We supply catering equipment to restaurants, and customers ask us for a robot that carries dishes from kitchen to table. We need a wheeled, human-shaped waiter that holds one tray on its two arms; we will sell and service it.

1. Volume: 150 a year.
2. It carries 10 kg of dishes spread over the tray. The tray has a flat floor of at least 300 x 200 mm, and its rim is 750 to 950 mm above the ground.
3. It drives at 0.7 m/s on level floors and works 12 hours on a charge. It recharges within 8 hours from our 29 V, 5 A charger, which has a 16 mm, three-pole plug.
4. It follows a magnetic floor strip 30 mm wide and finds tables by 125 kHz floor tags.
5. Floors are indoor and sometimes wet, with steps up to 2.5 mm and ramps up to 5 degrees. It must hold itself on a ramp with the power off.
6. It is at most 1,550 mm tall, 600 mm wide, 850 mm long and 70 kg, and turns on the spot between walls 1,100 mm apart.
7. It stops before it reaches people or chairs. If it still touches something near the floor, it stops before it pushes hard. Staff need an emergency stop that works without software.
8. One person can push it aside, even with a flat battery.
9. It notices when the dishes are taken, down to a single 100 g glass.
10. It has a face and a voice, and staff choose the table at the robot itself.
11. Spilled drinks must not reach the electronics.
12. One technician with hand tools can reach fuses, boards, battery and drive wheels.

# The design

**What a tall body with its load in front asks for**

The dishes ride ahead of the body, so balance rules the layout. I estimate 55 kg for the robot, but size the drive, brakes and balance for 62 kg empty and 72 kg laden, or 706 N. The tray's middle is 295 mm ahead of the body's axis. I estimate the laden centre of mass at 425 mm up and 45 mm forward.

A 5 degree ramp pulls with 706 x sin 5° = 62 N. Starting at 1.1 m/s2 asks for 79 N and rolling for about 14 N: 155 N in all.

**Where the wheels go**

Two driven wheels turn the robot on the spot without steering gear. With their axle under the body's axis, the tray's corner sweeps a radius of 470 mm, so a turn needs 940 mm. An axle 140 mm further back would need about 1,200 mm, and the aisle has 1,100.

Castors at the front only would save two, but the empty robot's centre of mass lies only about 5 mm ahead of the axle, and it would tip backward as it starts. So I use four. The front pair stands 199 mm ahead of the axle, where a swivelling wheel clears the bumper by 5 mm. The bottom plate is 8 mm steel, which puts weight low.

Six rigid wheels would leave the drivers hanging over a dip. Each driver therefore sits on a swing arm with 10 mm of travel each way. Its spring gives 7.5 N/mm x 15 mm = 113 N, and with the unit's own weight the tyre bears about 150 N. At 300 N per tyre, the laden robot's rear castors would be off the floor at rest.

The arm pivots 30 mm above the floor and 105 mm ahead of the axle. Each newton of pull or braking then shifts only 30/105 = 0.29 N of tyre load; a pivot at axle height would shift 0.71 N.

**Fitting the drives between the wheels**

The inner faces of the two arms are 250 mm apart. The motor with brake and encoder is 145 mm long, so two in-line units do not fit even before their gearboxes. A right-angle gearbox stands the motor upright. A worm would be compact but could not be pushed by hand, so I choose a 30:1 hypoid.

The 100 W motor gives 0.32 x 30 x 0.85 = 8.16 N m per wheel, which I rate at 8.1. The ramp start needs 155 x 0.075 / 2 = 5.8 N m. At 3,000 rpm the 150 mm wheels run at 0.79 m/s.

The wheel shaft is 15 mm stainless in two 6202 bearings, and the wheel's middle overhangs the outer one by 37 mm. With the wheel raised 10 mm it bears 211 N, and a turn can scrub the tyre sideways with 100 N, 75 mm below the axis. Together they bend the shaft with 7.8 + 7.5 = 15.3 N m: 46 MPa. The arm is milled from 38 mm aluminium plate, so that both bearing seats are finished in one set-up.

Spring-applied brakes of 0.1 N m hold at least 2 x 0.1 x 30 / 0.075 = 80 N at the tyres. A button on the back lifts both brake levers through push-pull cables, with no current.

**Stopping**

An infrared sensor looks through the front bumper's nose, 54 mm above the floor. The robot runs at full speed only while 900 mm ahead are free, and halts at 500 mm, which is 329 mm ahead of the tray's carrier. A stop from 0.7 m/s takes 223 mm plus 70 mm for 0.1 s of delay. Ultrasonic sensors in skirt and hands watch the space above.

If the lane is not free, it creeps at 0.2 m/s. Rubber safety edges on both bumpers give 35 mm. The brakes need 18 mm on the level, which leaves 17 mm, or 85 ms, for the edge to make contact and for relay and brakes to act. The edges and the emergency stop open the drive relay and the drivers' enable line without the controller.

The infrared sensor in the nose is blind close beside it. A foot that steps in there would meet the robot at 0.7 m/s, when braking takes about 200 mm and the edge gives 35. Two more sensors therefore look out through the bumper's ends, 50 degrees to either side. Slowing to 0.2 m/s takes 0.1 + 0.5 / 1.1 = 0.55 s. A guest who walks at 1.25 m/s in steps of 700 mm takes one every 0.7 / 1.25 = 0.56 s, but the foot itself swings much faster, and from anywhere nearer than 700 mm a single step reaches the lane. So full speed needs 700 mm free on either side of the 600 mm lane, and with anything nearer the robot creeps at 0.2 m/s.

Down a 5 degree ramp the brakes may have only 80 - 62 = 18 N to spare, and a stop from 0.2 m/s would take about 80 mm. A floor tag half a metre before either end of a ramp, backed by a tilt sensor on the main board, therefore sets 0.05 m/s. If the robot then rolls free for 75 ms until the brakes close, it reaches 0.11 m/s within 6 mm, and they stop it in 26: 32 of the edge's 35 mm.

**Arms that only hold**

Guests lift the dishes off themselves, so moving arms would add joints for nothing. A bent steel tube, 22 mm with a 4 mm wall, runs through each arm from a socket on the frame. Half of 100 N at 327 mm gives 16 N m, or 18 MPa in the plain tube. The upper arm shells carry none of it, and the forearm shells only pass it down from the tray's carrier to the tube.

The bought stainless tray rests on four load cells in a bent aluminium carrier. An optical sensor could miss a clear glass; the cells weigh it wherever it stands. A dish sensor in the torso backs them up.

**Skins and structure at 150 a year**

Injection tools for shells nearly half a metre across make no sense at this volume. Skirt, torso and head, each in two halves that draw off their moulds, and the flanks are vacuum formed in 3 mm ABS, then trimmed and painted. Smaller shapes with bosses and undercuts are printed: resin for the larger covers, PA12 for hands, trim, seam strips and sensor holders.

Decks, brackets and bumpers are laser-cut sheet, bent or rolled. Pillars are turned bar. The upper frame is welded from square tube.

The second deck stands 217 mm above the bottom plate. With an arm fully raised, the encoder still clears it by 6 mm.

**Power and leads**

A shift averages about 52 W, so 12 hours take 624 Wh from a 770 Wh pack. The pack lies low between the drives. Fuses, relay and main board sit behind a hatch in the back. One loom climbs the frame to the head, and the hand sensors' leads run inside the arm tubes. Motor leads hang slack for the swing. Foam tape seals the waist and the belly panel against spills.

**Building and servicing**

Castors and floor sensors go on the bottom plate first. The drive units are built on the bench, slid in from the side and lifted onto dowels. Battery, decks and boards follow. Then come frame, torso, skirt, flanks, bumpers, arms and head.

Four screws open the hatch. The battery is reached with the rear bumper and back skirt off. A wheel comes off after its flank and fender stay, with the base propped up, as the stay's screws go in from below.

**Check against the brief**

- Volume: met; no process here needs more than 150 a year.
- Load: met by calculation for the arm tubes, as even four times 18 MPa, for tapped holes and the arm's own weight, is 72 against the 235 at which S235 yields; the whole path from tray to frame is to be load-tested. Tray: met, with a flat floor of about 350 x 240 mm and the rim at 837 mm.
- Speed: met by calculation with 700 mm free on either side of the lane. It is missed closer to guests, chairs and walls: between walls 1,100 mm apart only 250 mm are free, and it creeps at 0.2 m/s. Twelve hours, and 30 Ah / 5 A = 6 hours of charging: to be tested. The charge socket is a three-pole GX16; whether your charger's plug fits it, and bridges the third pole to the return so that the robot cannot drive off while plugged in, is to be confirmed.
- Strip and tags: to be tested; the strip sensor's height adjusts from 22 to 34 mm.
- Ramp: torque met, and the brakes hold 80 N against 62. Grip on wet tiles and the 2.5 mm step: to be tested.
- Size: met, at 1,400 mm tall, 530 wide over the safety edges and 762 long from carrier to rear edge. Turning: met, 940 mm. Mass: 55 kg estimated, to be weighed.
- Stopping short of obstacles: to be tested. Stopping on contact: to be tested at creep speed on the level, where only 85 ms are left for edge, relay and brakes, and down a 5 degree ramp, where 75 ms are left. The watch beside the lane is to be tested with walking guests. Stopping on contact is missed if a guest comes in from the side faster than 1.25 m/s or in steps longer than 700 mm, as the robot may then still run above 0.2 m/s. For that the end sensors must see further than their present 1 m; how far is to be worked out before release.
- Emergency stop without software: met.
- Pushing by hand: possible with a dead pack; the effort is to be tested.
- Single glass and spills: to be tested.
- Face, voice and table choice: met, with 52 lamps, two loudspeakers and a touch screen.
- Access: met for fuses and main board. Face board, drive wheels and battery: to be tested. The head's front is glued to the ear housings and comes off only with them, the base must be propped up for a wheel, and the battery cover's front screws lie about 210 mm in from the second deck's rear edge.

Some weak spots remain. About 108 N of braking at the tyres lifts the laden robot's rear castors. Down a 5 degree ramp that allows only (108 - 62) / 72 = 0.6 m/s2, so it creeps on ramps. With all 10 kg at the tray's front edge, the level limit falls to about 1.0 m/s2, just under the drivers' 1.1.

It overturns at about 15 degrees of tilt, which equals a steady push of some 80 N at the shoulders. The 50 mm castors are for steps of 3 mm at most, and a kerb met at full speed would pitch it forward.

The base and its bumpers must therefore grow, so that the front castors stand further forward and wider apart, and the rear ones further back, as the empty robot tips backward just as easily. How far is to be worked out and tested for a guest's push from any side, that kerb and a front-heavy tray, within the 850 mm length and the 1,100 mm aisle, and with the drivers still gripping at a ramp's foot.

To the buyer: the model that follows still has the short stance. That holds up its release, and so do the tests of the watch beside the lane and of the slower creep on ramps, because a robot that tips or pushes hard can hurt a guest. The watch also costs speed between tables: with anything within 700 mm of its lane the robot creeps at 0.2 m/s. Can your customers work with that, and with the still wider watch that faster guests call for? Until you answer, the 0.7 m/s stays an open miss there; if they cannot, deeper safety edges and stronger brakes must be worked out along with the longer base.

design.py (build123d, millimetres) builds the pieces and their assembly, and ends with product, the parts list, where each made piece names the folder of its shop programs. Its other words: bodies: what moves as one, the first standing still; joins: how the copies of a body hold; joints: a tree, each at 0 in the pose drawn; holds_by: the pair that keeps a setting, or hand, or load; stops: copies that meet at the end of a range; couples: gears, screws, belts and cables; rolls: how it runs on the floor; springs: their two ends; cables: drawn only; order: each copy with the way it comes from, and how far; show: about six seconds of the product at work; along: threaded on before the wire is fixed; carries: the load of its use; yearly: how many are made in a year; spec: the ratings, loads, sizes and flows of such a product; drives: what moves each axis; tools: tool points with their payload; unit: two parts of one bought reducer or screw. Part 1 of 4:

FILE: design.py
"""Humanoid tray waiter. It faces -y, its left hand is +x, and the drive axle lies under its upright axis."""
import math
from bisect import bisect
from functools import cache
from itertools import accumulate

from build123d import *


UP = (Align.CENTER, Align.CENTER, Align.MIN)
DOWN = (Align.CENTER, Align.CENTER, Align.MAX)
X, Y, Z = Vector(1, 0, 0), Vector(0, 1, 0), Vector(0, 0, 1)
SIDES = (1, -1)  # left, right
CLEAR = {3: 3.4, 4: 4.5, 5: 5.5, 6: 6.6, 8: 9}  # clearance holes, ISO 273 medium; a hole of the screw's own size is tapped
PILOT = {2.2: 1.8, 2.9: 2.3}  # for thread-forming screws
CLINCH = {3: (4.2, 6.3, 1.5), 4: (5.4, 7.9, 2)}  # self-clinching nuts: hole, body, height
GA14, GA11, PLATE_5, PLATE_6, PLATE_8 = 1.9, 3.04, 4.76, 6.35, 7.94  # stock sheet

# ---- Skin. Rows are (height, half width, half depth) of elliptic sections.
WALL = 3
TRIM = 0.1  # a trimmed edge stands back by its tolerance
SEAM, WAIST_GAP, BELLY_GAP, GLUE = 0.4, 1, 1.1, 0.2  # play at a seam, at the sealed waist and behind the belly panel's top; the glue line under visor and belly panel
TAPE_W, TAPE_T = 3, 1.5  # foam sealing tape, drawn free; the gaps squeeze it by about 30 %
HEM_Z, WAIST_Z, RING_T, NECK_Z = 80, 658, 4, 1046
TORSO_Z = WAIST_Z + RING_T
SKIRT = ((HEM_Z, 234, 234), (170, 235, 235), (290, 238, 238), (400, 229, 229), (535, 202, 198), (610, 183, 171), (WAIST_Z, 169, 151))
TORSO = ((TORSO_Z, *SKIRT[-1][1:]), (735, 178, 150), (810, 175, 145), (890, 161, 133), (960, 137, 114), (1015, 110, 92), (NECK_Z, 90, 76))
RING_HOLE = (128, 110)  # half axes
STRIP_T, STRIP_LAP, TORSO_STRIP_Z, SKIRT_STRIP_Z, SEAM_SCREW_ANGLE, SEAM_SCREW_Z, INSERT_L = 3.5, 12, (710, 1010), (475, 635), 97, (495, 615), 8  # behind the side seams
BELLY = ((490, 216, 214), (570, 198, 191), (660, 181, 163), (720, 182, 156), (790, 181, 151))
BELLY_OUTLINE, BELLY_R = ((54, 506), (104, 690), (56, 773)), 24
SIDE_X = 223  # the skirt is open beyond this, under the flanks
BASE_Z = 15  # lower edge of fenders and bumpers
FLANK_X, FLANK = 170, ((BASE_Z, 100, 65), (120, 108, 67), (220, 122, 70), (310, 122, 70), (390, 110, 63), (450, 90, 51))
FENDER_Z, FENDER_R, FENDER_X, FENDER_EDGE, FENDER_DRAFT, FENDER_SWEEP = 52, 102, 252, 20, 10, 6
BUMPER_R, BUMPER_Y, BUMPER_T, BUMPER_SPAN, BUMPER_NOSE_Z, BUMPER_SLOPE = 232, -39, GA14, 80, 95, 18  # its arc is struck ahead of the axle, so that it stands proud of the skirt
BUMPER_NOTCH, SHELF_R = (73, 80, 125), 237.5  # the ends are cut back round the fenders: from this angle, below a height that rises from the first to the second; the shelf's edge at the skirt
EDGE_Z, EDGE_H, EDGE_DEEP, EDGE_SPAN = 30, 25, 45, 72
LEAD_GROMMET_HOLE, LEAD_GROMMET_BORE, LEAD_GROMMET_LIP = 8, 4, 2
# The foot sensor looks through the bumper's nose in a flat fan of 130 degrees, which spans a lane 600 wide from 140 ahead. The robot runs at 0.7 m/s only while
# 900 of that lane are free, creeps if they are not, and stops at 500, which is 330 before the tray; a stop from full speed takes 300, with 0.1 s of delay.
FOOT_SENSOR, FOOT_SENSOR_Y, FOOT_SCREW_X, FOOT_LENS, FOOT_LENS_Z, FOOT_LENS_PLAY = (56, 26, 25), -255, 18, (46, 12, 5), 54, 2
# Two more look out through the bumper's ends. With less than 700 free on either side of the lane the robot creeps.
FOOT_END_ANGLES, FOOT_END_R, FOOT_END_PLAY = (50, -50), 212, 6  # their lenses stand behind the bumper's wall, so that it slides off forward
SONAR_Z, SONAR_ANGLES, SONAR_PITCH, SONAR_CAN, SONAR_HOLE = 254, (0, 39, -39), 23, 16, 19.5
REAR_SONAR_ANGLE = 22
SONAR_BOARD, SONAR_DEEP, SONAR_SCREWS, SONAR_BACK = (43, 22), 13, 16, 21
CHEST_EYE_Z, CHEST_EYE_D, CHEST_EYE_L = 964, 8, 22
# The dish sensor's lens clears the tray's rim. Its beam runs 13 over the tray's middle, and is set to see nothing beyond 210. It only backs up the scale under the tray.
DISH_EYE_Z, DISH_EYE_DIP, DISH_EYE_D, DISH_EYE_L, DISH_LENS, DISH_NOSE = 845, 7, 12, 40, 9, 15.5
HATCH_Z, HATCH, HATCH_WINDOW, HATCH_T, HATCH_SCREWS, CHARGE_Z = 408, (230, 256), (170, 224), 4, ((25, 320), (28, 496)), 180
POD, POD_AT, POD_TILT, POD_T, POD_WINDOW, POD_SCREWS = (198, 228), (0, 163, 826), 6, 4, (144, 186), ((15, 698), (19, 950))
SCREEN_V, SCREEN, SCREEN_BODY, SCREEN_SCREWS = 40, (178, 122), (156, 100, 22), (166, 110)  # 7 inch panel
STOP_AT, POWER_AT, RELEASE_AT, BUTTON_D = (-48, -63), (14, -63), (54, -63), 22  # IEC 60947-5-1 panel holes
STOP_DEEP, POWER_DEEP, STOP_TRAVEL, POWER_TRAVEL = 47, 30, 5, 3

HEAD_R, HEAD_Y, HEAD_Z, CHIN_Z, HEAD_SIDE = 174, -18, 1226, 1062, 159
VISOR_T, VISOR_SIDE, VISOR_UP, VISOR_DOWN, VISOR_EDGES, VISOR_CORNER, VISOR_LAP = 3, 155, 160, 134, (62, -54), 30, 9
EAR_BOSS_R, EAR_BOSS_X, EAR_R, EAR_RING_H, EAR_BORE, EAR_FLANGE_R = 70, 164, 55, 10, 47, 84
EAR_CAP_CROWN, EAR_CAP_T, GRILLE_RADII, GRILLE_SLOT, GRILLE_SPOKES, GRILLE_SPOKE = 6, 2, (8, 14, 20, 26, 32), 3.2, 6, 2.4  # the slots open 29 % of the cap
BARB = 0.8  # on the fingers of the ear and elbow rings
HEAD_SCREW_CONE, HEAD_SCREW_TURN, MIC_DIP, MIC_D = 27, 35, 62, 6
COLLAR_H, NECK_R, NECK_PLAY = 10, 47, 1.5
LED_PITCH = 2.54
BROW, EYE, MOUTH, NOSE = ((20, 56), (47, 66), (73, 50)), ((18, 31), (39, 43), (62, 30)), ((-47, -13), (0, -33), (47, -13)), ((3, -2), (-2, 4), (3, 10))
FACE_BOARD, FACE_V, FACE_HOLES, FACE_STAND, FACE_SOCKET, BOARD_T = (180, 136), 14, (168, 124), 6, (64, -54), 1.6

# Upper arm rows: (height, inner x, outer x, front y, back y, fullness). Forearm rows: (reach, inner x, outer x, bottom, top, fullness).
ARM_Y, ELBOW_Z, ELBOW_R, ELBOW_X, ELBOW_RING_H, ELBOW_BORE = 32, 806, 46, 219, 11, 42
UPPER_ARM = ((753, 130, 215, -21, 85, 4), (812, 130, 217, -21, 85, 4), (860, 124, 214, -20, 84, 3.6), (900, 114, 210, -20, 84, 3.4),
             (945, 96, 201, -19, 83, 3.2), (1015, 70, 181, -14, 78, 3.2))
FOREARM = ((-28, 140, 211, 758, 808, 5), (76, 142, 212, 756, 806, 5), (190, 143, 212, 755, 806, 5.5), (300, 145, 210, 757, 806, 6), (408, 149, 205, 761, 806, 7))
SLEEVE_Y, WRIST_Y, HAND_Y, HAND_X, HAND_Z = -76, -390, -408, 177, 780
WRIST_PLATE, WRIST_PLATE_AT, OVAL, OVAL_AT, TRIM_T = (72, 30), (208, -280, 784), (40, 20), (210, -138, 778), 3
TRAY, TRAY_H, TRAY_Y, TRAY_T, TRAY_RIM, TRAY_SLOPE = (400, 290), 24, -295, 0.6, 8, 12
CARRIER_Z, CARRIER_T, CARRIER_SCREWS_Y, CARRIER_FRONT_Y = 807, GA11, (-190, -330), -420
# The tray stands on four load cells in its carrier, whose sum tells a glass anywhere on it to 20 g.
CELL_AT, CELL_D, CELL_FLANGE, CELL_SCREW_X, CELL_PROUD = (116, 100), 18, (40, 20, 4), 15, 2.5
SCALE_AMPLIFIER, SCALE_AMPLIFIER_Y, SCALE_LEAD_Z = (44, 28, 10), 108, 801
TRAY_Z = CARRIER_Z + CARRIER_T + CELL_PROUD

# ---- Chassis
# The front castors stand as far forward as the bumper lets them swing. It takes 33 N m to lift the castors of one side, and the wheel springs then stiffen
# three times as fast as the weight leans. With 10 kg on the tray all six wheels stay down and grip on a wet ramp of 6 degrees (an access ramp has 5),
# in a stop at 1.5 m/s2 and in a bend at 1.2 m/s2; it would overturn at 15 degrees. The 50 castors are for indoor floors, with steps of 3 at most.
CASTOR_ROWS = ((78, -199), (140, 140))
CASTOR_H, CASTOR_D, CASTOR_W, CASTOR_TRAIL, CASTOR_PLATE, CASTOR_HOLES = 70, 50, 20, 23, 60, 48
PLATE_R, PLATE_X, PLATE_TOP = BUMPER_R - 2, 220, CASTOR_H + PLATE_8
BAY_X, BAY_Y, WELL_X, WELL_Y = 61, (-52, 66), 166, 86  # cut-outs for gearbox and wheel
DRAIN, DRAIN_Y = (64, 12), 234  # under the hem
STAY_T, STAY_FLANGE, STAY_INNER_X, STAY_FOOT, STAY_BOLTS = GA11, (130, 38), 224, (182, 218, 106), ((192, 96), (209, 96))  # foot: from x, to x, out to y
FENDER_SCREW_Y, FENDER_SCREW_Z = 50, 44
PILLAR_D, LOW_PILLAR, LOW_PILLAR_AT, HIGH_PILLAR, HIGH_PILLAR_AT = 19.05, 217, (100, 130), 130, (120, 110)
TIE_D, TIE_L = 15.875, 160
DECK_T = GA11
DECK2_Z = PLATE_TOP + LOW_PILLAR
DECK2_TOP = DECK2_Z + DECK_T
DECK3_Z = DECK2_TOP + HIGH_PILLAR
DECK3_TOP = DECK3_Z + DECK_T
DECK2, DECK2_WING, RAIL_Y, RAIL_Z, RAIL_L, RAIL_SCREW_X = (328, 288), (222, 45), 138, 345, 150, 50
DECK3_R, DECK3_Y = 190, (-130, 174)
BRACKET_W, BRACKET_T, BRACKET_REACH, BRACKET_RISE = 16, PLATE_5, 25, 18  # reach and rise: from the corner to the two holes
HEM_ANGLES, BUMPER_ANGLES, FLANK_ANGLES, WAIST_ANGLES = (60, -60), (13, -13, 66, -66), (14, -14), (0, 170, -170)
BATTERY, BATTERY_Y, BATTERY_PLAY, COVER_POST_AT, BATTERY_STOPS_Y, BATTERY_POLE = (100, 260, 156), 30, 0.8, (66, 95), (-90, 100), (27, 120, 8)
DATA_PORT = (-30, 150)  # (x, height) on the pack's back
PAD_FREE, PAD_T = 6, TIE_L - BATTERY[2]
TRACK_SENSOR, TRACK_Y, TRACK_Z, TRACK_SCREW_X, TRACK_FOOT = (160, 17, 34), -96, 45, 35, 20
READER, READER_Y, READER_SCREW_X = (48, 40, 20), -180, 14
GLAND, GLAND_PITCH, GLANDS = 12, 1.5, {"track": (24, -135), "reader": (-20, -142), "foot sensor": (24, -214), "front edge": (0, -212), "rear edge": (0, 212)}  # in the bottom plate
DRIVER, DRIVER_X, DRIVER_SCREW_Y, MOTOR_LEADS_AT = (76, 118, 34), 80, 55, (172, 30)
CONVERTER, CONVERTER_AT, CONVERTER_SCREW_X = (44, 56, 22), (130, 32), 28
MAIN_BOARD, MAIN_Y, MAIN_HOLES, MAIN_STAND = (140, 90), 128, (128, 78), 10  # behind the hatch, and far from the tray
GROMMET_HOLE, GROMMET_BORE = 30, 24
RAIL_PARTS = {"charge": (-63, 18), "control": (-45, 18), "fuse": (-27, 18), "breaker": (-9, 18), "relay": (18, 36), "return": (45, 18),
              "inlet": (63, 18)}  # (x, width), DIN 43880 modules
MODULE_H, RELAY_POLE_X = 82, 10

# ---- Drive
WHEEL_D, WHEEL_W, WHEEL_X, TREAD_T = 150, 40, 190, 15
AXLE_Z = WHEEL_D / 2
# The pivot hangs under the bottom plate, 30 over the floor and 105 ahead of the tyre: each newton of pull or braking shifts only 0.29 N of the wheel's load.
SWING_X, SWING_T, HUB_R, PIVOT_Y, PIVOT_Z, PIVOT_R, SWING_FILLET = 144, 38.1, 43, -105, 30, 12, 10.5
SWING_IN, SWING_TOP, SWING_RANGE = SWING_X - SWING_T / 2, AXLE_Z + HUB_R, 5.5
SEAT_Y, TAIL_Y = -28, 90  # ends of the arm's flat top
BEARING_D, BEARING_OD, BEARING_W, BEARING_SEAT, JOURNAL, END_FLOAT = 15, 35, 11, 35.01, 15.005, 0.2  # 6202: it slides into an H7 seat, and is pressed on a k5 journal
CIRCLIP_T, CIRCLIP_GROOVE, CIRCLIP_EDGE = 1.5, (37, 1.6), 3  # DIN 472, size 35
BEARING_SPAN = (CIRCLIP_EDGE + CIRCLIP_GROOVE[1] + END_FLOAT / 2, SWING_T - CIRCLIP_EDGE - CIRCLIP_GROOVE[1] - END_FLOAT / 2)  # from the arm's inner face
GEARBOX_W, GEARBOX_BORE, GEARBOX_PCD, PINION_OFFSET, MOTOR_FACE, RATIO = 58, 14, 65, 30, 55, 30  # size 30 hypoid gearbox, which can be turned from the wheel
GEARBOX_X = SWING_IN - GEARBOX_W / 2
MOTOR_W, MOTOR_PCD, MOTOR_PILOT, MOTOR_L, BRAKE_L, ENCODER_L, MOTOR_SHAFT = 60, 70, 50, 95, 28, 22, 8  # 60 servo flange
# The brakes hold 80 to 94 N at the tyres, and a 6 degree ramp asks 74. Closing at full speed they stop the laden robot at 1.3 m/s2, and no wheel locks or lifts.
BRAKE_D, LEVER_W, LEVER_T, LEVER_PIVOT, LEVER_ARM = 48, 10, 2, (20, MOTOR_L + 22), 25  # the release lever points to the back, and is lifted
LEVER_RATIO, BOWDEN_D, BOWDEN_R, BOWDEN_RISER = round(math.degrees(1 / LEVER_ARM), 2), 4, 30, (171, 122)
KEY_W, KEY_L, KEY_DEPTH = 5, 25, 3  # DIN 6885 A
FLANGE_T, GEARBOX_TAP = 7, 13
SHAFT_IN, SHAFT_OUT, SHAFT_COLLAR, SHAFT_TAP, SHAFT_PLAY, SHAFT_CENTRE = -54, 84, 19, 18, 0.02, 3
SHAFT_KEYS = ((-GEARBOX_W / 2, GEARBOX_BORE), (WHEEL_X - SWING_IN, BEARING_D))
SPACER_D, SPACER_BORE, SPACER_L = 21, 15.1, WHEEL_X - WHEEL_W / 2 - SWING_IN - BEARING_SPAN[1]
END_WASHER_D = 25
PIN_D, PIN_PLAY, PIN_HEAD, PIN_GROOVE, BUSH_OD, BUSH_L = 12, 0.04, (15, 3), (9, 1.15), 14, 9
CLEVIS_GAP, CLEVIS_T, CLEVIS_L, CLEVIS_H = SWING_T + 2.7, PLATE_5, 40, CASTOR_H - PIVOT_Z + PIVOT_R
CLEVIS_W = CLEVIS_GAP + 2 * CLEVIS_T
CLEVIS_SCREW_AT, CLEVIS_DOWEL_AT, DOWEL_D, DOWEL_L, DOWEL_SLIP = (6, 12), (-7, 13), 5, 12, 5.03  # ISO 2338
DIAMOND_SHANK, DIAMOND_D, DIAMOND_LAND = 5.02, 4.98, 1.2  # a round dowel places each bracket and a diamond pin sets its axle square, so the holes' pitch may be 0.09 off
SPRING_Y, SPRING_OD, SPRING_WIRE, SPRING_COILS, SPRING_FITTED, SPRING_FREE, SPRING_POCKET = -10, 28, 3, 7, 71, 86, (29, 4)
SPRING_Z = SWING_TOP - SPRING_POCKET[1]
SPRING_POST_D, SPRING_POST_L, SPRING_GUIDE_D, SPRING_GUIDE_L = 28.575, DECK2_Z - SPRING_Z - SPRING_FITTED, 21, 6
BUFFER_D, BUFFER_H, BUFFER_Y, BUMP_Y = 15, 8, 76, -65  # the droop stop stands on the bottom plate, the bump stop hangs under it

# ---- Upper frame
POST, POST_WALL, POST_CORNER, POST_AT, FOOT, SHOULDER_PLATE, WAIST_PLATE, LOOM_Y = 25.4, 1.5, 2.5, (60, 52), (170, 140), (190, 140), (165, 147), 80
TUBE_D, TUBE_WALL, TUBE_R, TUBE_X, TUBE_Z, SHOULDER_Z, TUBE_END_Y = 22.225, 4, 55, 191, 783, 955, -350
SOCKET, SOCKET_BORE, SOCKET_X, TUBE_X0, SOCKET_LEAD_IN, LEAD_HOLE = 31.75, 22.5, (26, 88), 36, 1, 14.5
SHOULDER_SCREWS_X, SUNK_HEAD = (48, 70), 13.44  # ISO 10642 M6
ELBOW_SCREW_Z, ARM_SCREW_ANGLE, ARM_BOSS_FLOOR, TUBE_CHAMFER = 842, 20, 6, 0.5
FOOT_TOP, SHOULDER_TOP = DECK3_TOP + PLATE_5, SHOULDER_Z - SOCKET / 2
POST_L = SHOULDER_TOP - PLATE_6 - FOOT_TOP
NECK_PCD, NECK_HOLE, YOKE_Z = 68, 26, SHOULDER_TOP + TIE_L
YOKE_T, YOKE_Y, YOKE_X, YOKE_EAR, YOKE_FOOT, YOKE_TOP = GA11, -58, 128, 84, (100, 90), (70, 115)
SPEAKER_W, SPEAKER_CUT, SPEAKER_HOLES, EAR_FLOOR = 52, 49, 42, 3
BAFFLE_R, BAFFLE_X = EAR_R - 15.3, EAR_BOSS_X + 2  # the baffle stands in the ear ring's bore, and leaves about 50 cm3 before the cone: the grille resonates above 4 kHz


# ---- Sculpted bodies

def row_at(rows, z):
    """Half width and half depth at a height, on the polynomial through the rows."""
    weights = [math.prod((z - q[0]) / (r[0] - q[0]) for q in rows if q is not r) for r in rows]
    return [sum(w * r[i] for w, r in zip(weights, rows)) for i in (1, 2)]


def spot(rows, angle, z, lift=0.0):
    """The tangent plane of a skin at a height and an angle from the front toward +x, lifted along its outward normal."""
    (a, b), (a0, b0), (a1, b1) = row_at(rows, z), row_at(rows, z - 0.5), row_at(rows, z + 0.5)
    s, c = math.sin(math.radians(angle)), math.cos(math.radians(angle))
    normal = Vector(b * s, -a * c, -(a1 - a0) * b * s * s - (b1 - b0) * a * c * c).normalized()
    return Plane(Vector(a * s, -b * c, z) + normal * lift, (a * c, b * s, 0), normal)


@cache
def skin(rows, lift=0.0, start=-100, end=100, past=6):
    """The solid behind a skin between two angles, lifted evenly along its normals, running past its first and last row."""
    def point(angle, z):
        level = z
        for _ in range(4):
            p = spot(rows, angle, level, lift).origin
            level += z - p.Z
        return Vector(p.X, p.Y, z)

    low, high, sections = rows[0][0] - past, rows[-1][0] + past, []
    for k in range(17):
        points = [point(start + (end - start) * i / 20, low + (high - low) * k / 16) for i in range(21)]
        sections.append(Wire([Edge.make_spline(points, parameters=list(range(21))), Edge.make_line(points[-1], points[0])]))
    return Solid.make_loft(sections)


def block(x0, x1, y0, y1, z0, z1):
    return Solid.make_box(x1 - x0, y1 - y0, z1 - z0, Plane((x0, y0, z0)))


def section(x, y0, y1, z0, z1, n):
    """A superelliptic outline across X. n: 2 an ellipse, 6 nearly square."""
    y, mid, edges = (y0 + y1) / 2, (z0 + z1) / 2, []
    for high in (z1 - mid, z0 - mid):
        turns = [k * math.pi / 400 for k in range(401)]
        rise = [abs(math.sin(t)) ** (2 / n) if 0 < k < 400 else 0 for k, t in enumerate(turns)]
        fine = [Vector(x, y + (y1 - y) * math.copysign(abs(math.cos(t)) ** (2 / n), math.cos(t)), mid + high * r) for t, r in zip(turns, rise)]
        run = [0, *accumulate((b - a).length for a, b in zip(fine, fine[1:]))]
        spots = [(bisect(run, s := run[-1] * k / 12) - 1, s) for k in range(1, 12)]
        points = [fine[0], *(fine[i] + (fine[i + 1] - fine[i]) * ((s - run[i]) / (run[i + 1] - run[i])) for i, s in spots), fine[-1]]
        ways = [Vector(0, 0, way * high).normalized() * (run[-1] / 12) for way in (1, -1)]
        edges.append(Edge.make_spline(points, ways, parameters=list(range(13)), scale=False))
    return Wire(edges)


def rounded(row, following, depth, how):
    """Rows that close an end over a depth: a "barrel" about Y, or "flat" with an edge of that radius."""
    out = []
    for f in (0.12, 0.2, 0.3, 0.4, 0.5, 0.6, 0.7, 0.8, 0.87, 0.93, 0.97, 0.99, 1):
        part = depth * (1 - math.sqrt(1 - f * f)) / abs(following[0] - row[0])
        x, y0, y1, z0, z1, n = (a + (b - a) * part for a, b in zip(row, following))
        edge = depth * (1 - f) * (how == "flat")
        high = edge if how == "flat" else (z1 - z0) / 2 * (1 - f)
        out.append((x, y0 + edge, y1 - edge, z0 + high, z1 - high, n))
    return out


def even(rows, count=28):
    """Rows at even steps, on curves that pass through the given ones and never overshoot them."""
    steps = [math.hypot(b[0] - a[0], max(abs(v - u) for u, v in zip(a[1:5], b[1:5]))) for a, b in zip(rows, rows[1:])]
    rates = [[(v - u) / h for u, v in zip(a, b)] for a, b, h in zip(rows, rows[1:], steps)]
    slopes = [rates[0], *([2 * p * q / (p + q) if p * q > 0 else 0 for p, q in zip(a, b)] for a, b in zip(rates, rates[1:])), rates[-1]]
    out = []
    for i in range(count):
        s, k = i * sum(steps) / (count - 1), 0
        while k < len(steps) - 1 and s > steps[k]:
            s, k = s - steps[k], k + 1
        t, h = s / steps[k], steps[k]
        out.append([(1 + 2 * t) * (1 - t) ** 2 * a + t * (1 - t) ** 2 * h * p + t * t * (3 - 2 * t) * b + t * t * (t - 1) * h * q
                    for a, b, p, q in zip(rows[k], rows[k + 1], slopes[k], slopes[k + 1])])
    return out


def limb(rows, plane, wall, start=None, end=None, count=28):
    """A smooth solid along X of a plane, or with a wall the room in it. start, end: (depth, how) closes that end."""
    rows = [(x, y0 + wall, y1 - wall, z0 + wall, z1 - wall, n) for x, y0, y1, z0, z1, n in rows]
    if start:
        rows = rounded((rows[0][0] + wall, *rows[0][1:]), rows[1], start[0] - wall, start[1]) + rows[1:]
    if end:
        rows = rows[:-1] + rounded((rows[-1][0] - wall, *rows[-1][1:]), rows[-2], end[0] - wall, end[1])[::-1]
    return Solid.make_loft([plane * section(*row) for row in even(rows, count)])


@cache
def upper_arm_body(wall=0.0):
    return limb(UPPER_ARM, Plane((0, 0, 0), (0, 0, 1), (0, 1, 0)), wall, (ELBOW_Z - UPPER_ARM[0][0], "barrel"), (24, "flat"), 36)


@cache
def forearm_body(wall=0.0):
    return limb(FOREARM, Plane((0, 0, 0), (0, -1, 0), (0, 0, 1)), wall, count=10)


# ---- Places

def at(point, axis=Z, across=None):
    return Plane(origin=point, x_dir=across, z_dir=axis).location


def corners(x, y):
    return [(i * x, j * y) for j in (-1, 1) for i in SIDES]


def polar(r, angle):
    """A point at an angle from the front toward +x."""
    return Vector(r * math.sin(math.radians(angle)), -r * math.cos(math.radians(angle)), 0)


def seat(rows, angle, z, lift, half, below, above):
    """The upright plane on which a flat face lies against the inside (lift under 0) or the outside of a skin."""
    middle = spot(rows, angle, z, lift)
    normal = Vector(middle.z_dir.X, middle.z_dir.Y, 0).normalized()
    step = half / (spot(rows, angle + 1, z, lift).origin - middle.origin).length
    gaps = [(spot(rows, angle + i * step, z + h, lift).origin - middle.origin).dot(normal) for i in (-1, 0, 1) for h in (-below, 0, above)]
    foot = Vector(*list(spot(rows, angle, z, -WALL).origin)[:2], z)
    return Plane(foot + normal * ((middle.origin - foot).dot(normal) + (min(gaps) if lift < 0 else max(gaps))), z_dir=normal)


def fixing(rows, angle, level, way, turn=Location(), play=0.0):
    """Where an angle bracket stands (way 1) or hangs (-1) at a level behind a skin, its foot's screw, and the screw through the skin."""
    z, ends = level + way * BRACKET_RISE, (BRACKET_RISE - BRACKET_T, BRACKET_W / 2)
    inside = seat(rows, angle, z, -WALL - play, BRACKET_W / 2, *ends[::way])
    bracket = turn * at(inside.origin - Z * way * BRACKET_RISE, Z * way, inside.z_dir.cross(Z * way))
    return bracket, bracket * Pos(0, -BRACKET_REACH, BRACKET_T), turn * seat(rows, angle, z, TRIM / 2, 3.8, 3.8, 3.8).location


def bumper_top(angle):
    """Height of the bumper's upper edge, which rises in one plane from the nose to the fenders."""
    return BUMPER_NOSE_Z + (BUMPER_R + polar(BUMPER_R, angle).Y) * math.tan(math.radians(BUMPER_SLOPE))


def crown(side):
    """The fender's flat outer face, in its flank's frame; it stands furthest out at the front."""
    return Plane((0, FLANK_X - FENDER_X, FENDER_Z), X.rotate(Axis.Z, side * FENDER_SWEEP), -Y.rotate(Axis.Z, side * FENDER_SWEEP))


def fender_screws(side):
    return [crown(side).location * Pos(k * FENDER_SCREW_Y, FENDER_SCREW_Z - FENDER_Z, 0) for k in SIDES]


def flat_height(y, z, turn):
    """The height, as drawn, of a level face of the swing arm that meets a point once the arm has turned so far."""
    return round(PIVOT_Z + Vector(y - PIVOT_Y, z - PIVOT_Z).rotate(Axis.Z, -turn).Y, 1)


def on_arc(points, count):
    arc = Edge.make_three_point_arc(*points)
    return [tuple(round(v, 1) for v in list(arc @ (k / (count - 1)))[:2]) for k in range(count)]


ABOUT = Rot(0, 0, 180)
HEAD = Pos(0, HEAD_Y, HEAD_Z)
POD_FACE = at(POD_AT, Y.rotate(Axis.X, POD_TILT), -X)
FLANK_AT = [Rot(0, 0, 90 * s) * Pos(0, -FLANK_X, 0) for s in SIDES]
EARS = [HEAD * at((0, 0, 0), X * s, Y * s) for s in SIDES]
ELBOWS = [at((s * ELBOW_X, ARM_Y, ELBOW_Z), X * s, Y * s) for s in SIDES]
AXLES = [at((s * SWING_IN, 0, AXLE_Z), X * s, Z) for s in SIDES]
MOTORS = [Pos(s * GEARBOX_X, PINION_OFFSET, AXLE_Z + MOTOR_FACE) for s in SIDES]
PINS = [at((s * (SWING_X + CLEVIS_W / 2), PIVOT_Y, PIVOT_Z), X * s, Y) for s in SIDES]
CASTOR_AT = [(s * x, y) for x, y in CASTOR_ROWS for s in SIDES]
CASTORS = [Location((x, y, CASTOR_H), (0, 0, -90)) for x, y in CASTOR_AT]
BUMPERS = [turn * Pos(0, BUMPER_Y, 0) for turn in (Location(), ABOUT)]
FOOT_SENSORS = [Pos(0, FOOT_SENSOR_Y, CASTOR_H)] + [BUMPERS[0] * Rot(0, 0, a) * Pos(0, -FOOT_END_R, CASTOR_H) for a in FOOT_END_ANGLES]
FOOT_SCREWS = [p * Pos(s * FOOT_SCREW_X, 0, 0) for p in FOOT_SENSORS for s in SIDES]
SHELF = Pos(0, 0, bumper_top(90)) * Rot(BUMPER_SLOPE, 0, 0) * Pos(0, 0, -BUMPER_T)
SONARS = [spot(SKIRT, a, SONAR_Z).location for a in SONAR_ANGLES] + [at((s * HAND_X, HAND_Y, HAND_Z), -Y, X) for s in SIDES] + \
         [ABOUT * spot(SKIRT, -s * REAR_SONAR_ANGLE, SONAR_Z).location for s in SIDES]
CHEST_EYE, DISH_EYE = spot(TORSO, 0, CHEST_EYE_Z).location, at(spot(TORSO, 0, DISH_EYE_Z).origin, -Y.rotate(Axis.X, DISH_EYE_DIP), X)
SCALE_PORT = spot(TORSO, 0, SCALE_LEAD_Z).location
EDGE_PORT = at((0, -BUMPER_R - BUMPER_T, EDGE_Z), -Y, X)
CHARGE = ABOUT * spot(SKIRT, 0, CHARGE_Z).location
HATCH_NUTS = [ABOUT * spot(SKIRT, s * a, z).location for a, z in HATCH_SCREWS for s in SIDES]
POD_NUTS = [ABOUT * spot(TORSO, s * a, z).location for a, z in POD_SCREWS for s in SIDES]
SEAM_SCREWS = [spot(SKIRT, s * SEAM_SCREW_ANGLE, z).location for s in SIDES for z in SEAM_SCREW_Z]
ARM_PORTS = [ABOUT * spot(TORSO, s * math.degrees(math.acos(ARM_Y / row_at(TORSO, SHOULDER_Z)[1])), SHOULDER_Z).location for s in SIDES]
MIC = Rot(90 + MIC_DIP, 0, 0) * Pos(0, 0, HEAD_R)
HEAD_SCREWS = [Rot(s * t, 0, 0) * Rot(0, 0, s * HEAD_SCREW_CONE) * at(X * s * HEAD_R, X * s) for s in SIDES for t in (HEAD_SCREW_TURN, -HEAD_SCREW_TURN)]
HEM_FIXINGS = [fixing(SKIRT, a, PLATE_TOP, 1, turn) for turn in (Location(), ABOUT) for a in HEM_ANGLES]
FLANK_FIXINGS = [fixing(FLANK, a, DECK2_Z, -1, turn) for turn in FLANK_AT for a in FLANK_ANGLES]
WAIST_FIXINGS = [fixing(TORSO, a, TORSO_Z, 1, play=SEAM / 2) for a in WAIST_ANGLES]  # the torso's rim slips over these
BUMPER_BRACKETS = [p * Rot(0, 0, a) * Location((0, -math.sqrt(BUMPER_R ** 2 - BRACKET_W ** 2 / 4), CASTOR_H), (180, 0, 0)) for p in BUMPERS for a in BUMPER_ANGLES]
BUMPER_HOLES = [at(polar(BUMPER_R + BUMPER_T, a) + Z * (CASTOR_H - BRACKET_RISE), polar(1, a)) for a in BUMPER_ANGLES]
BATTERY_STOPS = [Location((s * (BATTERY[0] / 2 + BATTERY_PLAY), y, PLATE_TOP), (0, 0, 90 * s)) for y in BATTERY_STOPS_Y for s in SIDES] + \
                [Location((0, BATTERY_Y + s * (BATTERY[1] / 2 + BATTERY_PLAY), PLATE_TOP), (0, 0, 90 + 90 * s)) for s in SIDES]
BASE_BRACKET_SCREWS = [p * Pos(0, -BRACKET_REACH, BRACKET_T) for p in BUMPER_BRACKETS + BATTERY_STOPS] + [f[1] for f in HEM_FIXINGS]
COVER_POSTS = [(x, y + BATTERY_Y) for x, y in corners(*COVER_POST_AT)]
NECK_POSTS = [(p.X, p.Y + HEAD_Y) for p in (polar(NECK_PCD / 2, a) for a in (60, -60, 180))]
CASTOR_SCREWS = [(x + i, y + j) for x, y in CASTOR_AT for i, j in corners(CASTOR_HOLES / 2, CASTOR_HOLES / 2)]
CLEVIS_HOLES, CLEVIS_DOWELS = ([(s * SWING_X + k * x, PIVOT_Y + k * y) for s in SIDES for k in SIDES] for x, y in (CLEVIS_SCREW_AT, CLEVIS_DOWEL_AT))
STAY_SCREWS = [(s * x, k * y) for s in SIDES for k in SIDES for x, y in STAY_BOLTS]
BEAM_Z = flat_height(BUMP_Y + BUFFER_D / 2 - 1, CASTOR_H - BUFFER_H, SWING_RANGE)
TAIL_Z = flat_height(BUFFER_Y + BUFFER_D / 2 - 1, PLATE_TOP + BUFFER_H, -SWING_RANGE)
ARM_SCREW = Vector(TUBE_X - TUBE_R, ARM_Y + TUBE_D / 2, SHOULDER_Z - TUBE_R) + Z.rotate(Axis.Y, ARM_SCREW_ANGLE) * TUBE_R  # on the back of the tube's upper bend
CONVERTER_SCREWS = [(CONVERTER_AT[0] + i * CONVERTER_SCREW_X, s * CONVERTER_AT[1]) for s in SIDES for i in SIDES]
CUT_OFF_SCREWS = [(i * CONVERTER_SCREW_X - CONVERTER_AT[0], CONVERTER_AT[1]) for i in SIDES]
CELL_SCREWS = [(x + k * CELL_SCREW_X, y) for x, y in corners(*CELL_AT) for k in SIDES]
MAIN_STANDS = [(x, y + MAIN_Y) for x, y in corners(MAIN_HOLES[0] / 2, MAIN_HOLES[1] / 2)]
FACE = at((0, YOKE_Y - FACE_STAND, HEAD_Z + FACE_V), -Y, X)
FACE_DOTS = [(x, round(v - FACE_V, 1)) for x, v in [(s * x, v) for s in SIDES for x, v in on_arc(BROW, 9) + on_arc(EYE, 7)] + on_arc(MOUTH, 17) + on_arc(NOSE, 3)]
# Sockets of the main board, from its middle: the back row serves the upper body, the front row the base, and the ends the supply.
SOCKETS = {name: (x, 33) for name, x in (("right hand", -55), ("right speaker", -45), ("microphone", -36), ("chest eye", -27), ("screen", -18), ("stop", -6), ("relay", 8),
                                         ("dish eye", 20), ("scale", 29), ("face", 38), ("left speaker", 47), ("left hand", 56))} | \
          {name: (10 * k - 55, -33) for k, name in enumerate(("right rear sonar", "rear edge", "right driver", "right sonar", "reader", "front edge", "front sonar", "track",
                                                              "left sonar", "left driver", "foot sensor", "left rear sonar"))} | \
          {"supply": (62, 12), "charger": (63, -8), "pack": (-63, -8)}


def plan(places):
    return [(p.position.X, p.position.Y) for p in places]


def holes(d, places, length=40):
    """Holes about the z of each place, as one cutter."""
    with BuildPart() as cutter:
        with Locations(*places):
            Cylinder(d / 2, length)
    return cutter.part


def flange(width, height, t, corner=4):
    """A flange bent up at right angles on an inner radius of 1.2 x its thickness; its outer face lies at y = 0."""
    r = bend_radius(t)
    with BuildPart() as bent:
        with BuildSketch(Plane.YZ):
            with Locations((-r - t, r + t)):
                Circle(r + t)
                Circle(r, mode=Mode.SUBTRACT)
                Rectangle(r + t, r + t, align=(Align.MIN, Align.MAX), mode=Mode.INTERSECT)
            with Locations((0, r + t)):
                Rectangle(t, height - r - t, align=(Align.MAX, Align.MIN))
        extrude(amount=width / 2, both=True)
        fillet(bent.edges().filter_by(Axis.Y).group_by(Axis.Z)[-1], corner)
    return bent.part


def bend_radius(t):
    return round(1.2 * t, 1)


def setback(t):
    return bend_radius(t) + t


def turned(*profile):
    """A solid about z from its half outline of (radius, z)."""
    with BuildPart() as part:
        with BuildSketch(Plane.XZ):
            Polygon(*profile, align=None)
        revolve(axis=Axis.Z)
    return part.part


# ---- Shells

@cache
def half_shell(rows, side_x, low_gap=TRIM, top_gap=TRIM):
    """The front half of a skin, of even wall."""
    with BuildPart() as shell:
        add(skin(rows))
        add(block(TRIM - side_x, side_x - TRIM, -300, -SEAM, rows[0][0] + low_gap, rows[-1][0] - top_gap), mode=Mode.INTERSECT)
        add(skin(rows, -WALL), mode=Mode.SUBTRACT)
    return shell.part


def window(size, z, r=16):
    with BuildSketch(Plane.XZ) as outline:
        with Locations((0, z)):
            RectangleRounded(*size, r)
    return outline.sketch


def cans(sonars):
    return [p * Pos(s * SONAR_PITCH / 2, 0, 0) for p in sonars for s in SIDES]


def skirt_front_holes():
    return [(SONAR_HOLE, cans(SONARS[:3])), (CLEAR[4], [f[2] for f in HEM_FIXINGS[:2]])]


def make_skirt_front():
    with BuildPart() as shell:
        add(half_shell(SKIRT, SIDE_X, top_gap=WAIST_GAP))
        for d, places in skirt_front_holes():
            add(holes(d, places, 16), mode=Mode.SUBTRACT)
    return shell.part


def skirt_back_holes():
    return [(6, HATCH_NUTS), (16.5, [CHARGE]), (SONAR_HOLE, cans(SONARS[5:])), (CLEAR[4], [f[2] for f in HEM_FIXINGS[2:]] + SEAM_SCREWS)]


def make_skirt_back():  # it unscrews and opens the base to battery and drives
    with BuildPart() as shell:
        add(half_shell(SKIRT, SIDE_X, top_gap=WAIST_GAP), rotation=(0, 0, 180))
        extrude(window(HATCH_WINDOW, HATCH_Z), 300, Y, mode=Mode.SUBTRACT)
        for d, places in skirt_back_holes():
            add(holes(d, places, 16), mode=Mode.SUBTRACT)
    return shell.part


def seam_strip(rows, back, heights):
    """A strip behind a skin's left seam."""
    with BuildPart() as strip:
        add(skin(rows, -WALL - TRIM, 60, 120))
        add(block(0, 300, -STRIP_LAP, back, *heights), mode=Mode.INTERSECT)
        add(skin(rows, -WALL - TRIM - STRIP_T, 55, 125, 8), mode=Mode.SUBTRACT)
    return strip.part


@cache
def make_torso_strip():  # bonded to both halves
    return seam_strip(TORSO, STRIP_LAP, TORSO_STRIP_Z)


@cache
def make_left_skirt_strip():  # bonded to the front half; the back half is screwed to its inserts
    with BuildPart() as strip:
        add(seam_strip(SKIRT, 3 * STRIP_LAP, SKIRT_STRIP_Z))
        add(holes(11, [p * Pos(0, 0, -WALL - 6.5) for p in SEAM_SCREWS[:2]], 10))
        add(holes(5, [p * Pos(0, 0, -WALL) for p in SEAM_SCREWS[:2]], 2 * INSERT_L + 3), mode=Mode.SUBTRACT)
    return strip.part


def make_right_skirt_strip():
    with BuildPart() as strip:
        add(make_left_skirt_strip())
        mirror(about=Plane.YZ, mode=Mode.REPLACE)
    return strip.part


def cover_screw_seats(nuts):
    """What a cover loses at its rivet nuts: the screw's hole, room for the nut's head, and a spot face."""
    with BuildPart() as seats:
        for d, z, length in ((CLEAR[4], 0, 16), (10.5, -1, 4), (9, HATCH_T + 1.7, 4)):
            add(holes(d, [p * Pos(0, 0, z) for p in nuts], length))
    return seats.part


def make_waist_ring():  # clamped on the frame, it carries the torso and covers the skirt's edge
    with BuildPart() as ring:
        with BuildSketch():
            Ellipse(*SKIRT[-1][1:])
            Ellipse(*RING_HOLE, mode=Mode.SUBTRACT)
            with Locations(*plan(f[1] for f in WAIST_FIXINGS)):
                Circle(CLEAR[4] / 2, mode=Mode.SUBTRACT)
        extrude(amount=RING_T)
    return ring.part


def make_hatch():  # over the rail, the main board and all their plugs
    with BuildPart() as hatch:
        extrude(window(HATCH, HATCH_Z, 22), 300, Y)
        add(skin(SKIRT, HATCH_T, 130, 230), mode=Mode.INTERSECT)
        add(skin(SKIRT, TRIM, 125, 235, 8), mode=Mode.SUBTRACT)
        with BuildSketch(Plane.XZ):  # vents
            with Locations((0, RAIL_Z)):
                with GridLocations(62, 12, 2, 6):
                    SlotOverall(52, 4)
        extrude(amount=-300, mode=Mode.SUBTRACT)
        add(cover_screw_seats(HATCH_NUTS), mode=Mode.SUBTRACT)
    return hatch.part


def fender(side, lift):
    """The wheel fender's dome."""
    taper, rim = math.tan(math.radians(FENDER_DRAFT)), FENDER_R + lift / math.cos(math.radians(FENDER_DRAFT))
    with BuildPart() as dome:
        with Locations(at((0, FLANK_X - SIDE_X + 20, FENDER_Z), -Y, -Z)):
            Cone(rim + 20 * taper, rim - 60 * taper, 80, align=UP)
        split(bisect_by=crown(side).offset(lift), keep=Keep.BOTTOM)
        fillet(dome.faces().sort_by(Axis.Y)[0].edges(), FENDER_EDGE + lift)
    return dome.part


def flank_holes(side):
    return [(CLEAR[4], [FLANK_AT[0].inverse() * f[2] for f in FLANK_FIXINGS[:2]] + fender_screws(side))]


def flank(side):
    with BuildPart() as shell:
        add(skin(FLANK))
        add(fender(side, 0))
        add(block(-200, 200, -200, FLANK_X - SIDE_X - TRIM, BASE_Z, 500), mode=Mode.INTERSECT)
        add(skin(FLANK, -WALL, past=8), mode=Mode.SUBTRACT)
        add(fender(side, -WALL), mode=Mode.SUBTRACT)
        add(holes(*flank_holes(side)[0], 16), mode=Mode.SUBTRACT)
    return shell.part


def make_left_flank():
    return flank(1)


def make_right_flank():
    return flank(-1)


def swept_cut(stations):
    """A cutter that crosses the bumper's band squarely, through (angle, lower height, upper height)."""
    return Solid.make_loft([Wire.make_polygon([polar(r, angle) + Z * z for r, z in ((BUMPER_R - 4, low), (BUMPER_R + 6, low), (BUMPER_R + 6, high), (BUMPER_R - 4, high))])
                            for angle, low, high in stations])


@cache
def make_rear_bumper():
    start, low, high = BUMPER_NOTCH
    with BuildPart() as band:
        with BuildSketch(Plane((0, 0, 0), polar(1, -BUMPER_SPAN), polar(1, -BUMPER_SPAN - 90))):
            with Locations((BUMPER_R, BASE_Z)):
                Rectangle(BUMPER_T, bumper_top(90), align=(Align.MIN, Align.MIN))
        revolve(axis=Axis.Z, revolution_arc=2 * BUMPER_SPAN)
        add(swept_cut([(a, bumper_top(a), 250) for a in range(-84, 85, 7)]), mode=Mode.SUBTRACT)
        for s in SIDES:
            add(swept_cut([(s * (start + (BUMPER_SPAN - start) * f), 0, low + (high - low) * f) for f in (0, 0.4, 0.8, 1.2)]), mode=Mode.SUBTRACT)
        add(holes(CLEAR[4], BUMPER_HOLES, 16), mode=Mode.SUBTRACT)
        add(holes(LEAD_GROMMET_HOLE, [EDGE_PORT], 16), mode=Mode.SUBTRACT)
    return band.part


FOOT_WINDOW = [v + 2 * FOOT_LENS_PLAY for v in FOOT_LENS[:2]]


def make_front_bumper():  # the same band, with windows for the foot sensors
    with BuildPart() as band:
        add(make_rear_bumper())
        extrude(window(FOOT_WINDOW, FOOT_LENS_Z, 2 * FOOT_LENS_PLAY), 300, -Y, mode=Mode.SUBTRACT)
        for a in FOOT_END_ANGLES:
            extrude(Rot(0, 0, a) * window((FOOT_LENS[0] + 2 * FOOT_END_PLAY, FOOT_WINDOW[1]), FOOT_LENS_Z, 2 * FOOT_LENS_PLAY), 300, polar(1, a), mode=Mode.SUBTRACT)
    return band.part


@cache
def make_bumper_shelf():  # closes and stiffens the bumper's top, and sheds spills over its nose
    stretch = 1 / math.cos(math.radians(BUMPER_SLOPE))
    with BuildPart() as shelf:
        with BuildSketch():
            Ellipse(BUMPER_R, BUMPER_R * stretch)
            with Locations((0, -BUMPER_Y * stretch)):
                Ellipse(SHELF_R, SHELF_R * stretch, mode=Mode.SUBTRACT)
            with Locations((0, polar(BUMPER_R, BUMPER_SPAN).Y * stretch)):
                Rectangle(2 * SHELF_R, 2 * SHELF_R, align=(Align.CENTER, Align.MIN), mode=Mode.SUBTRACT)
        extrude(amount=BUMPER_T)
    return shelf.part


def belly_outline(inset=0):
    with BuildSketch(Plane.XZ.offset(70)) as shield:
        Polygon(*BELLY_OUTLINE, *[(-x, z) for x, z in BELLY_OUTLINE[::-1]], align=None)
        fillet(shield.vertices(), BELLY_R)
        if inset:
            offset(amount=-inset)
    return shield.sketch


def make_belly_panel():
    with BuildPart() as panel:
        extrude(belly_outline(), 200, -Y)
        add(skin(BELLY, 0, -70, 70), mode=Mode.INTERSECT)
        add(skin(SKIRT, GLUE, -75, 75) & block(-200, 200, -300, 0, 400, WAIST_Z), mode=Mode.SUBTRACT)  # bonded to the skirt
        add(skin(TORSO, BELLY_GAP, -75, 75, 12) & block(-200, 200, -300, 0, WAIST_Z, 900), mode=Mode.SUBTRACT)  # sealed to the torso by foam
        add(holes(11, [WAIST_FIXINGS[0][2]], 6), mode=Mode.SUBTRACT)  # room for the waist screw's head
    return panel.part


def torso_front_holes():
    return [(CHEST_EYE_D + 0.1, [CHEST_EYE]), (DISH_NOSE + 0.5, [DISH_EYE]), (LEAD_GROMMET_HOLE, [SCALE_PORT]), (CLEAR[4], [WAIST_FIXINGS[0][2]])]


def make_dish_holder():  # about the beam; its saddle lies behind the torso's wall and sets the aim
    with BuildPart() as holder:
        with BuildSketch():
            RectangleRounded(DISH_NOSE + 14, DISH_NOSE + 8, 5)
        extrude(amount=-11)
        add(DISH_EYE.inverse() * skin(TORSO, -WALL - GLUE, -30, 30), mode=Mode.INTERSECT)
        add(turned((0, 2), (DISH_NOSE / 2 - 0.5, 2), (DISH_NOSE / 2, 1.5), (DISH_NOSE / 2, -24), (0, -24)))
        add(turned((0, 3), (DISH_LENS / 2 + 0.5, 3), (DISH_LENS / 2 + 0.5, 1), (DISH_EYE_D / 2 + 0.15, 1), (DISH_EYE_D / 2 + 0.15, -25), (0, -25)), mode=Mode.SUBTRACT)
    return holder.part


def make_torso_front():
    with BuildPart() as shell:
        add(half_shell(TORSO, 300, WAIST_GAP))
        for d, places in torso_front_holes():
            add(holes(d, places, 16), mode=Mode.SUBTRACT)
    return shell.part


def torso_back_holes():
    return [(34, ARM_PORTS), (6, POD_NUTS), (CLEAR[4], [f[2] for f in WAIST_FIXINGS[1:]])]


def make_torso_back():
    with BuildPart() as shell:
        add(half_shell(TORSO, 300, WAIST_GAP), rotation=(0, 0, 180))
        extrude(window(POD_WINDOW, POD_AT[2]), 300, Y, mode=Mode.SUBTRACT)
        for d, places in torso_back_holes():
            add(holes(d, places, 20), mode=Mode.SUBTRACT)
    return shell.part


def make_back_panel():  # carries the screen and the buttons for stop, power and brake release
    screws = [POD_FACE * Pos(x, y + SCREEN_V, 0) for x, y in corners(SCREEN_SCREWS[0] / 2, SCREEN_SCREWS[1] / 2)]
    with BuildPart() as outside:
        with BuildSketch(Plane(POD_FACE)):
            RectangleRounded(*POD, 20)
        extrude(amount=-80)
        fillet(outside.faces().sort_by(Axis.Y)[-1].edges(), 7)
    with BuildPart() as pod:
        add(outside.part)
        with BuildPart():  # four lugs, screwed from outside
            with BuildSketch(Plane.XZ):
                with Locations(*[(p.position.X, p.position.Z + math.copysign(10, POD_AT[2] - p.position.Z)) for p in POD_NUTS]):
                    SlotCenterToCenter(20, 20, rotation=90)
            extrude(amount=-300)
            add(skin(TORSO, HATCH_T, 130, 230), mode=Mode.INTERSECT)
        with BuildSketch(Plane(POD_FACE).offset(-POD_T)):
            RectangleRounded(POD[0] - 2 * WALL, POD[1] - 2 * WALL, 20 - WALL)
        extrude(amount=-90, mode=Mode.SUBTRACT)
        add(holes(8, [p * Pos(0, 0, -6) for p in screws], 10))
        add(skin(TORSO, TRIM, 110, 250, 8), mode=Mode.SUBTRACT)
        with BuildSketch(Plane(POD_FACE)):
            with Locations((0, SCREEN_V)):
                RectangleRounded(SCREEN_BODY[0] + 1, SCREEN_BODY[1] + 1, 3)
            with Locations(STOP_AT, POWER_AT, RELEASE_AT):
                Circle((BUTTON_D + 0.3) / 2)
        extrude(amount=-POD_T - 1, mode=Mode.SUBTRACT)
        add(holes(PILOT[2.9], screws, 20), mode=Mode.SUBTRACT)
        add(cover_screw_seats(POD_NUTS), mode=Mode.SUBTRACT)
    return pod.part


def make_collar():  # closes the torso and rises into the head as the neck
    a, b = TORSO[-1][1:]
    with BuildPart() as collar:
        for k, inset in enumerate((0, 3, 7, 14)):
            with BuildSketch(Plane.XY.offset((0, 0.45, 0.8, 1)[k] * COLLAR_H)):
                Ellipse(a - inset, b - inset * 0.7)
        loft()
        with BuildSketch():  # lip in the torso's rim
            Ellipse(a - 4.2, b - 4.1)
        extrude(amount=-8)
        with BuildSketch(Plane.XY.offset(COLLAR_H - WALL - 1)):
            Ellipse(a - 9, b - 8)
        extrude(amount=-20, mode=Mode.SUBTRACT)
        with Locations((0, HEAD_Y, COLLAR_H - 2)):
            Cylinder(NECK_R, YOKE_Z - NECK_PLAY - NECK_Z - COLLAR_H + 2, align=UP)
            Cylinder(NECK_R - WALL, 200, mode=Mode.SUBTRACT)
    return collar.part


def ball(r):
    """A sphere with its seam behind the front half."""
    return Solid.make_sphere(r, Plane((0, 0, 0), Y, Z))


def visor_outline(inset=0):
    side, (high, low) = VISOR_SIDE - inset, (v - math.copysign(inset * 0.4, v) for v in VISOR_EDGES)
    with BuildSketch(Plane.XZ) as outline:
        with BuildLine():
            ThreePointArc((side, high), (0, VISOR_UP - inset), (-side, high))
            Line((-side, high), (-side, low))
            ThreePointArc((-side, low), (0, inset - VISOR_DOWN), (side, low))
            Line((side, low), (side, high))
        make_face()
        fillet(outline.vertices(), VISOR_CORNER - inset)
    return outline.sketch


@cache
def head_half():
    with BuildPart() as shell:
        add(ball(HEAD_R))
        add(block(-HEAD_SIDE, HEAD_SIDE, -200, -SEAM, CHIN_Z - HEAD_Z, 200), mode=Mode.INTERSECT)
        add(ball(HEAD_R - WALL), mode=Mode.SUBTRACT)
    return shell.part


def make_head_front():
    with BuildPart() as shell:
        add(head_half())
        extrude(visor_outline(VISOR_LAP), 200, -Y, mode=Mode.SUBTRACT)
        add(holes(MIC_D + 0.1, [MIC], 16), mode=Mode.SUBTRACT)
    return shell.part

def make_head_back():
    with BuildPart() as shell:
        add(head_half(), rotation=(0, 0, 180))
        add(holes(3.2, HEAD_SCREWS, 16), mode=Mode.SUBTRACT)
    return shell.part


def make_visor():
    with BuildPart() as visor:
        extrude(visor_outline(), 200, -Y)
        add(ball(HEAD_R + GLUE + VISOR_T), mode=Mode.INTERSECT)
        add(ball(HEAD_R + GLUE), mode=Mode.SUBTRACT)
    return visor.part


def catch_groove(bore, core=0.0):
    """The groove in a bore, under a face at z = 0, in which a trim ring's fingers catch. core: the radius that it leaves alone."""
    return turned((core, -9.8), (bore + 1.2, -9.8), (bore + 1.2, -13.5), (core, -13.5))


@cache
def make_ear_housing():  # about the ear axis, from the head's middle; the shells lie on its flange, and the speaker on its baffle, with the head as its box
    inner, screws = HEAD_R - WALL, [EARS[k].inverse() * HEAD * p for k in (0, 1) for p in HEAD_SCREWS[2 * k:2 * k + 2]]
    bolts = [Pos(x, y, (YOKE_X + BAFFLE_X) / 2) for x, y in corners(SPEAKER_HOLES / 2, SPEAKER_HOLES / 2)]
    with BuildPart() as ear:
        with BuildSketch(Plane.XZ) as half:
            Circle(inner)
            Circle(inner - 2.5, mode=Mode.SUBTRACT)
            with Locations((EAR_BORE, 0)):
                Rectangle(EAR_FLANGE_R - EAR_BORE, HEAD_SIDE + SEAM, align=(Align.MIN, Align.MIN), mode=Mode.INTERSECT)
            Polygon((SPEAKER_CUT / 2, YOKE_X), (EAR_BORE + 2, YOKE_X), (EAR_BORE + 2, HEAD_SIDE - 12), (EAR_BORE + 3.2, HEAD_SIDE - 10), (EAR_BORE + 3.2, HEAD_SIDE + SEAM),
                    (EAR_BOSS_R, HEAD_SIDE + SEAM), (EAR_BOSS_R - 2, EAR_BOSS_X - 2), (EAR_BOSS_R - 7, EAR_BOSS_X), (EAR_BORE + 1, EAR_BOSS_X), (EAR_BORE, EAR_BOSS_X - 1),
                    (EAR_BORE, YOKE_X + EAR_FLOOR), (BAFFLE_R, YOKE_X + EAR_FLOOR), (BAFFLE_R, BAFFLE_X - 0.5), (BAFFLE_R - 0.5, BAFFLE_X), (SPEAKER_CUT / 2, BAFFLE_X),
                    (SPEAKER_CUT / 2, BAFFLE_X - EAR_FLOOR), (BAFFLE_R - 2, BAFFLE_X - EAR_FLOOR), (BAFFLE_R - 2, YOKE_X + EAR_FLOOR), (SPEAKER_CUT / 2, YOKE_X + EAR_FLOOR), align=None)
        revolve(axis=Axis.Z)
        add(holes(8, bolts, BAFFLE_X - YOKE_X))
        add(holes(8, [p * Pos(0, 0, -WALL - 5) for p in screws], 8))
        with Locations((0, 0, EAR_BOSS_X)):
            add(catch_groove(EAR_BORE, BAFFLE_R + 1), mode=Mode.SUBTRACT)
        add(holes(CLEAR[3], bolts, BAFFLE_X - YOKE_X), mode=Mode.SUBTRACT)
        add(holes(PILOT[2.9], screws, 26), mode=Mode.SUBTRACT)
    return ear.part


def trim_ring(r, height, bore):
    """A blue ring with a seat for its cap, and four fingers that snap into a bore. Their barbs are ramped both ways, so it can be prised off."""
    leg = bore - 0.2
    with BuildPart() as ring:
        with BuildSketch(Plane.XZ) as half:
            Polygon((r, 0), (r, height), (r - 11, height), (r - 11, height - 3), (r - 15, height - 3), (r - 15, 0), (leg - 2, 0), (leg - 2, -13),
                    (leg - 0.4, -13), (leg + BARB, -11), (leg + BARB, -9.6 - BARB), (leg, -9.6), (leg, 0), align=None)
            fillet(half.vertices().group_by(Axis.Y)[-1].sort_by(Axis.X)[-1], 4)
        revolve(axis=Axis.Z)
        with BuildSketch():
            Rectangle(2 * r, 2 * r)
            Rectangle(2 * r, 10, mode=Mode.SUBTRACT, rotation=45)
            Rectangle(2 * r, 10, mode=Mode.SUBTRACT, rotation=-45)
        extrude(amount=-14, mode=Mode.SUBTRACT)
    return ring.part


def trim_cap(r, crown):
    with BuildPart() as cap:
        with BuildSketch(Plane.XZ):
            with BuildLine():
                Polyline((0, crown), (r - 4, 0), (r, 0), (r, 3))
                TangentArc((0, crown + 3), (r, 3), tangent=(1, 0))
                Line((0, crown + 3), (0, crown))
            make_face()
        revolve(axis=Axis.Z)
    return cap.part


@cache
def make_ear_ring():
    return trim_ring(EAR_R, EAR_RING_H, EAR_BORE)


@cache
def make_ear_cap():
    r = EAR_R - 11.2
    with BuildPart() as cap:
        add(trim_cap(r, EAR_CAP_CROWN))
        with BuildSketch(Plane.XZ):  # hollowed to an even wall
            with BuildLine():
                TangentArc((0, EAR_CAP_CROWN + 3 - EAR_CAP_T), (r, 3 - EAR_CAP_T), tangent=(1, 0))
                Polyline((r, 3 - EAR_CAP_T), (r, 0), (0, 0), (0, EAR_CAP_CROWN + 3 - EAR_CAP_T))
            make_face()
            Rectangle(r - 4, 20, align=(Align.MIN, Align.CENTER), mode=Mode.INTERSECT)
        revolve(axis=Axis.Z, mode=Mode.SUBTRACT)
        with BuildSketch():  # sound slots
            for middle in GRILLE_RADII[::-1]:
                Circle(middle + GRILLE_SLOT / 2)
                Circle(middle - GRILLE_SLOT / 2, mode=Mode.SUBTRACT)
            with PolarLocations(0, GRILLE_SPOKES):
                Rectangle(r, GRILLE_SPOKE, align=(Align.MIN, Align.CENTER), mode=Mode.SUBTRACT)
        extrude(amount=20, mode=Mode.SUBTRACT)
    return cap.part


@cache
def make_elbow_ring():
    return trim_ring(ELBOW_R, ELBOW_RING_H, ELBOW_BORE)


@cache
def make_elbow_cap():
    return trim_cap(ELBOW_R - 11.2, 3)
